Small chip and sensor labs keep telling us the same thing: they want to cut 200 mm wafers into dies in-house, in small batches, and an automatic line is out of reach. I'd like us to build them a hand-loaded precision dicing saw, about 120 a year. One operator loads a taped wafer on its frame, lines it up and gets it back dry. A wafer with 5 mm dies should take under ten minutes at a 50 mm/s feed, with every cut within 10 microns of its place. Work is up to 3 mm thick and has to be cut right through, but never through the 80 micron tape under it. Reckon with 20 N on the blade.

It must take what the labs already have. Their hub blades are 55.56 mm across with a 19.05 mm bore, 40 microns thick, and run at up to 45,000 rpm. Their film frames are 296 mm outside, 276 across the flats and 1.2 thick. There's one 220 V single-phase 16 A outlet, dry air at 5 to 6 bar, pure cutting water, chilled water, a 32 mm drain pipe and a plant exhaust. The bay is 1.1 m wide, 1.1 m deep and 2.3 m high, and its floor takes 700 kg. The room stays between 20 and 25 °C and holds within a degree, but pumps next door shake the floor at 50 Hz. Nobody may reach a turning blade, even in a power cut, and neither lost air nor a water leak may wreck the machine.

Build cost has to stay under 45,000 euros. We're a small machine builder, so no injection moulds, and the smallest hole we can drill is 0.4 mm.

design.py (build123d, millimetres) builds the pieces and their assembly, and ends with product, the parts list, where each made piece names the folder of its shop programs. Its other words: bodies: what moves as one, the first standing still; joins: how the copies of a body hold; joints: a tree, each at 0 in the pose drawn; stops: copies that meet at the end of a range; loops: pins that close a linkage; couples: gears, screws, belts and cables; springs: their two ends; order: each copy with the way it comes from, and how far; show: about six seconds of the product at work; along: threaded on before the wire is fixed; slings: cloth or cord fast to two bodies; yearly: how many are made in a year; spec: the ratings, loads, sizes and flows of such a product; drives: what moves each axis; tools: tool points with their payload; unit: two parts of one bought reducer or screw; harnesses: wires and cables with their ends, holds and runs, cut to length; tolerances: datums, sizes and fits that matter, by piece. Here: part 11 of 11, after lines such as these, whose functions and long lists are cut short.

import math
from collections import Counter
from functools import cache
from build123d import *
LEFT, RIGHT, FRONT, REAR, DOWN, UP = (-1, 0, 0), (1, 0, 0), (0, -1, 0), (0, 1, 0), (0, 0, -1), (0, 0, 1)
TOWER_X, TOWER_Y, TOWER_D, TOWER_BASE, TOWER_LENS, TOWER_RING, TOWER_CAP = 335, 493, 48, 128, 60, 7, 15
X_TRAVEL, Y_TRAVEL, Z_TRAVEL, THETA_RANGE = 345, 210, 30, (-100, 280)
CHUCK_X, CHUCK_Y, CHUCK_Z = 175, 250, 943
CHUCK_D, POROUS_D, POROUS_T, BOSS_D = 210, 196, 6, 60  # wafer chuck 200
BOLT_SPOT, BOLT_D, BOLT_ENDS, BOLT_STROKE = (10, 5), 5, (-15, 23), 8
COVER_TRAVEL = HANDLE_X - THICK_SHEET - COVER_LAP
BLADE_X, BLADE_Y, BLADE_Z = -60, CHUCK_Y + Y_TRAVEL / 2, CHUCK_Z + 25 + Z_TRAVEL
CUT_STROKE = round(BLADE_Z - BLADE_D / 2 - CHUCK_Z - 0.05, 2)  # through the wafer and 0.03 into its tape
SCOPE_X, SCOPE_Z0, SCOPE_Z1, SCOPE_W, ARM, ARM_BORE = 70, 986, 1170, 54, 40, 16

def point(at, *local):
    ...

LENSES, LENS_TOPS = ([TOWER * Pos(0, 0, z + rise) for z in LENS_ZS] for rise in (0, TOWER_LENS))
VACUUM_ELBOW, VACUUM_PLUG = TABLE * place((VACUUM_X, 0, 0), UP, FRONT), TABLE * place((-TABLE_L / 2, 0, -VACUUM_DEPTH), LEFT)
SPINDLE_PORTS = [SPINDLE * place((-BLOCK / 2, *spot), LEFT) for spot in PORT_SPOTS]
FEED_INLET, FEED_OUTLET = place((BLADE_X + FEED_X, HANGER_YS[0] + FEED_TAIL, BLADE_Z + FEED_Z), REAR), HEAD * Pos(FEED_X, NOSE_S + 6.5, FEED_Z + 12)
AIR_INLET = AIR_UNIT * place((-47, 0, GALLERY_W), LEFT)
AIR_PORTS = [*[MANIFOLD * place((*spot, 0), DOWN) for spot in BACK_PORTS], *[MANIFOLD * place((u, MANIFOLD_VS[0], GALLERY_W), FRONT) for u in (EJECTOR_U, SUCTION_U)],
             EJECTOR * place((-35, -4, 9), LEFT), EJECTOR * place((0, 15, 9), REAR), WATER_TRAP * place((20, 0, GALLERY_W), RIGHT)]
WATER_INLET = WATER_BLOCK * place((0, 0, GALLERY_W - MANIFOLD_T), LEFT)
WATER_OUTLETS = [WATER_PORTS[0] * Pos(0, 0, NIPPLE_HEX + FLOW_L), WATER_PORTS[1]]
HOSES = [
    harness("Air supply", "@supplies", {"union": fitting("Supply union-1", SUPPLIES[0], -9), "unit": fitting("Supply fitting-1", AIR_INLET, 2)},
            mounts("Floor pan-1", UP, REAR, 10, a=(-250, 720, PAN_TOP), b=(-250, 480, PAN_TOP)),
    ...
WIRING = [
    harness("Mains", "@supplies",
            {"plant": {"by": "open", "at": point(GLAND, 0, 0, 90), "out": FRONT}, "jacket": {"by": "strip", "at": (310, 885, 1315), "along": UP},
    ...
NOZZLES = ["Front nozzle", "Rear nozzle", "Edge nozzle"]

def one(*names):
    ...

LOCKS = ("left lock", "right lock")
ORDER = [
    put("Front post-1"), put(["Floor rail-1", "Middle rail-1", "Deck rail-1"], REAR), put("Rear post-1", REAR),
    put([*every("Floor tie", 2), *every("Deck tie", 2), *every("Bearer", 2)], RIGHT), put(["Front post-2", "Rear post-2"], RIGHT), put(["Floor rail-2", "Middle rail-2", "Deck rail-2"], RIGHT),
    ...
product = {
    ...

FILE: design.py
    "slings": [[bellows, "frame", "x table"] for bellows in one("Left bellows", "Right bellows")],  # they fold along the coaming and never go taut
    # Thrust = torque x 2 pi x 0.9 / lead: X from 1.27 and 3.8 N m; the steppers give 0.6 N m at 1200 rpm, 0.9 at 600 and 1.35 at a crawl
    "drives": [
        {"joint": "x axis", "by": one("X motor", "X motor shaft"), "rated": 700, "peak": 2100, "speed": 400, "brake": False},
        {"joint": "y axis", "by": one("Y motor", "Y motor shaft"), "rated": 650, "peak": 1500, "speed": 100, "brake": False},
        {"joint": "z axis", "by": one("Z motor", "Z motor shaft"), "rated": 1000, "peak": 1500, "speed": 50, "brake": True},
        {"joint": "theta", "by": one("Theta motor", "Theta rotor"), "rated": 10, "peak": 30, "speed": 360, "brake": False},
        {"joint": "spindle", "by": one("Spindle stator", "Spindle rotor"), "rated": 0.29, "peak": 0.43, "speed": 6 * 50000, "brake": False},
        *[{"joint": lock, "by": [f"Cover lock-{k}", f"Cover lock bolt-{k}"], "rated": 3, "peak": 5, "speed": 100, "brake": False} for k, lock in enumerate(LOCKS, 1)],
    ],
    "tools": [{"on": "Suction plate-1", "at": (CHUCK_X, CHUCK_Y, CHUCK_Z), "payload_kg": 1},
              {"on": "Blade flange-1", "at": (BLADE_X, BLADE_Y, BLADE_Z), "payload_kg": 0.05}],

    # Supplies: mains 220 V 16 A through gland, main switch, C16 breaker and filter (4 mm2); behind the contactor, each on its own fuse and 1.5 mm2, the inverter (8 A, T10),
    # two servo drives (2.93 A at 220 V, T4) and the stepper supply, 48 V 5 A (1.3 A, T3.15); ahead of it the control supply, 24 V 6.25 A with its 0 V earthed, of which safety relay
    # with locks, computer, screen and interface board (fused 2.5 A) draw 5.9. With the inverter's power limit set to 8 A from the mains, and everything at full load at once, the mains gives 15.9 A.
    # Spindle: inverter, 4x1.5. X and theta: servo drives, 4x0.5. Y and Z: stepper drives, 4x0.5. All screened, each with 6x0.14 to its encoder or Hall sensors.
    # Drives: chained to the computer by Cat6. Scale: computer, 6x0.14. Camera: computer, Cat6. Screen: computer, HDMI and USB.
    # Z brake (fed through the safety relay), six valves and ring light: board outputs, 2x0.14. Fan: the board's 24 V, 2x0.14. Tower: board outputs, 5x0.25.
    # Six limits and two pressure switches: board inputs, 3x0.14. Blade sensor (2x0.14 twice) and the spindle's two brushes (0.5 mm2): the board's comparators. Chuck's brush: 0 V.
    # Stop button and key (4x0.34), cover and door switches and cover locks (4x0.14): safety relay. The stop button, a door, a forced cover or the key at off opens the safe stop
    # inputs of all five drives: they brake, the spindle in 6 s into its resistor, and take their torque off. After 8 s the relay also drops the contactor; it closes the Z brake and tells the board.
    # Only turning the key to reset and letting it go starts again, and only if the contactor's mirror contact shows that it has opened.
    # Loading: the locks draw their bolts only while the inverter reports standstill. With a cover unlocked the contactor stays in: the drives keep their bus and hold the axes
    # at a watched standstill, and the spindle has no torque. Without mains the covers stay locked, and the inverter brakes on the rotor's own energy.
    # Earth (2.5 mm2): from the gear plate's stud by straps to both frames, bed, chamber, console, doors, roof and panels.
    # Air, 5 to 6 bar: air unit and manifold; through check valve, reservoir and final filter to the spindle's bearings, 30 L/min; without a valve to the gun, through valves to the ejector,
    # and through valves and restrictors to curtain, microscope purge and chuck release. Below 4.2 bar the reservoir's switch opens the inverter's enable input, and it brakes.
    # Both filter bowls, the vacuum's trap and the reservoir drain by themselves, through hoses to the condensate union.
    # Both waters enter by valves (2x0.14) that the safety relay feeds through the pan's leak sensor (3x0.14), which the board also reads; the cooling return leaves by a check valve.
    # Cutting water, 3 bar: two valves and flowmeters to the nozzles and the rinse tube. Under 0.5 L/min the nozzles' flow switch (2x0.14, board input) stops the feed and lifts the blade.
    # Cooling water: from the plant's chiller through the spindle's barrel and jacket and back through the flow switch (2x0.25 to the inverter's enable input).
    "harnesses": HOSES + WIRING,
    "order": ORDER,
    "tolerances": {"together": [["X base", "Y base"], ["Z carriage", "Spindle hanger"]]},
    "show": [
        {"move": {"right lock": BOLT_STROKE}, "seconds": 0.2},
        {"move": {"right cover": COVER_TRAVEL}, "seconds": 0.5},
        {"move": {"right cover": 0}, "seconds": 0.4},
        {"move": {"right lock": 0}, "seconds": 0.2},
        {"move": {"x axis": SCOPE_X - CHUCK_X, "y axis": CHUCK_Y - BLADE_Y, "spindle": 540}, "seconds": 0.5},
        {"light": True, "seconds": 0.3},
        {"move": {"x axis": BLADE_X + 115 - CHUCK_X, "y axis": -110, "spindle": 1080}, "seconds": 0.2},
        {"move": {"z axis": -CUT_STROKE, "spindle": 1800}, "seconds": 0.4},
        {"move": {"x axis": -X_TRAVEL, "spindle": 3600}, "seconds": 1, "steady": True},
        {"move": {"z axis": -15, "spindle": 3960}, "seconds": 0.2},
        {"move": {"x axis": BLADE_X + 115 - CHUCK_X, "y axis": -150, "theta": 90, "spindle": 5040}, "seconds": 0.7},
        {"move": {"z axis": -CUT_STROKE, "spindle": 5400}, "seconds": 0.2},
        {"move": {"x axis": -X_TRAVEL, "spindle": 7200}, "seconds": 1, "steady": True},
        {"move": {"z axis": 0, "spindle": 7560}, "seconds": 0.3},
        {"move": {"x axis": 0, "y axis": 0, "theta": 0, "spindle": 8280}, "seconds": 0.9},
    ],
    "spec": {
        "size": [None, None, LENS_TOPS[2].position.Z + TOWER_CAP],
        "grams": 580000,
        "volts": 220, "watts": 3000, "rpm": 50000, "bar": 6, "wafer": 200, "range_c": [20, 25], "meets": ["deionised water"],
        "wetted": one("Tray", "Rear wall", "Partition", "Chuck body", "Suction plate", "Frame table", "Spindle casing", "Nozzle block", *NOZZLES),
        "flows": [{"of": "water", "bar": 3, **{mouth: point(at, 0, 0, -3) for mouth, at in zip(("in", "out"), SPINDLE_PORTS[1:])}, "bore": 2},  # the spindle's barrel and jacket
                  {"of": "water", "bar": 3, "in": point(FEED_INLET, 0, 0, 4), "out": point(FEED_OUTLET, 0, 0, 4), "bore": 3},  # through feed pipe and pipe head
                  {"of": "air", "bar": 6, "in": point(AIR_INLET, 0, 0, 4), "out": point(AIR_PORTS[1], 0, 0, 4), "bore": 4},  # through air unit and manifold toward the bearings
                  {"of": "water", "bar": 3, "in": point(WATER_INLET, 0, 0, 4), "out": point(WATER_OUTLETS[0], 0, 0, 4), "bore": 2.5},  # through manifold, cutting water valve and flow switch
                  {"of": "air", "bar": -0.7, "in": (CHUCK_X, CHUCK_Y, CHUCK_Z - POROUS_T - 4), "out": point(VACUUM_ELBOW, 0, 0, 4), "bore": 4}],  # from the chuck through the rotary union
        "loads": [{"in": "Air manifold-1", "bar": 6}, {"in": "Water manifold-1", "bar": 4},
                  {"on": "Blade flange-1", "newtons": 20, "way": UP, "at": (BLADE_X, BLADE_Y, BLADE_Z)},
                  *[{"joint": cover, "newtons": 30} for cover in ("left cover", "right cover")]],
        "mates": [["Chuck body-1", "wafer chuck 200", (CHUCK_X, CHUCK_Y, CHUCK_Z), UP], ["Blade flange-1", "blade spindle", (BLADE_X, BLADE_Y, BLADE_Z), FRONT]],
    },
}
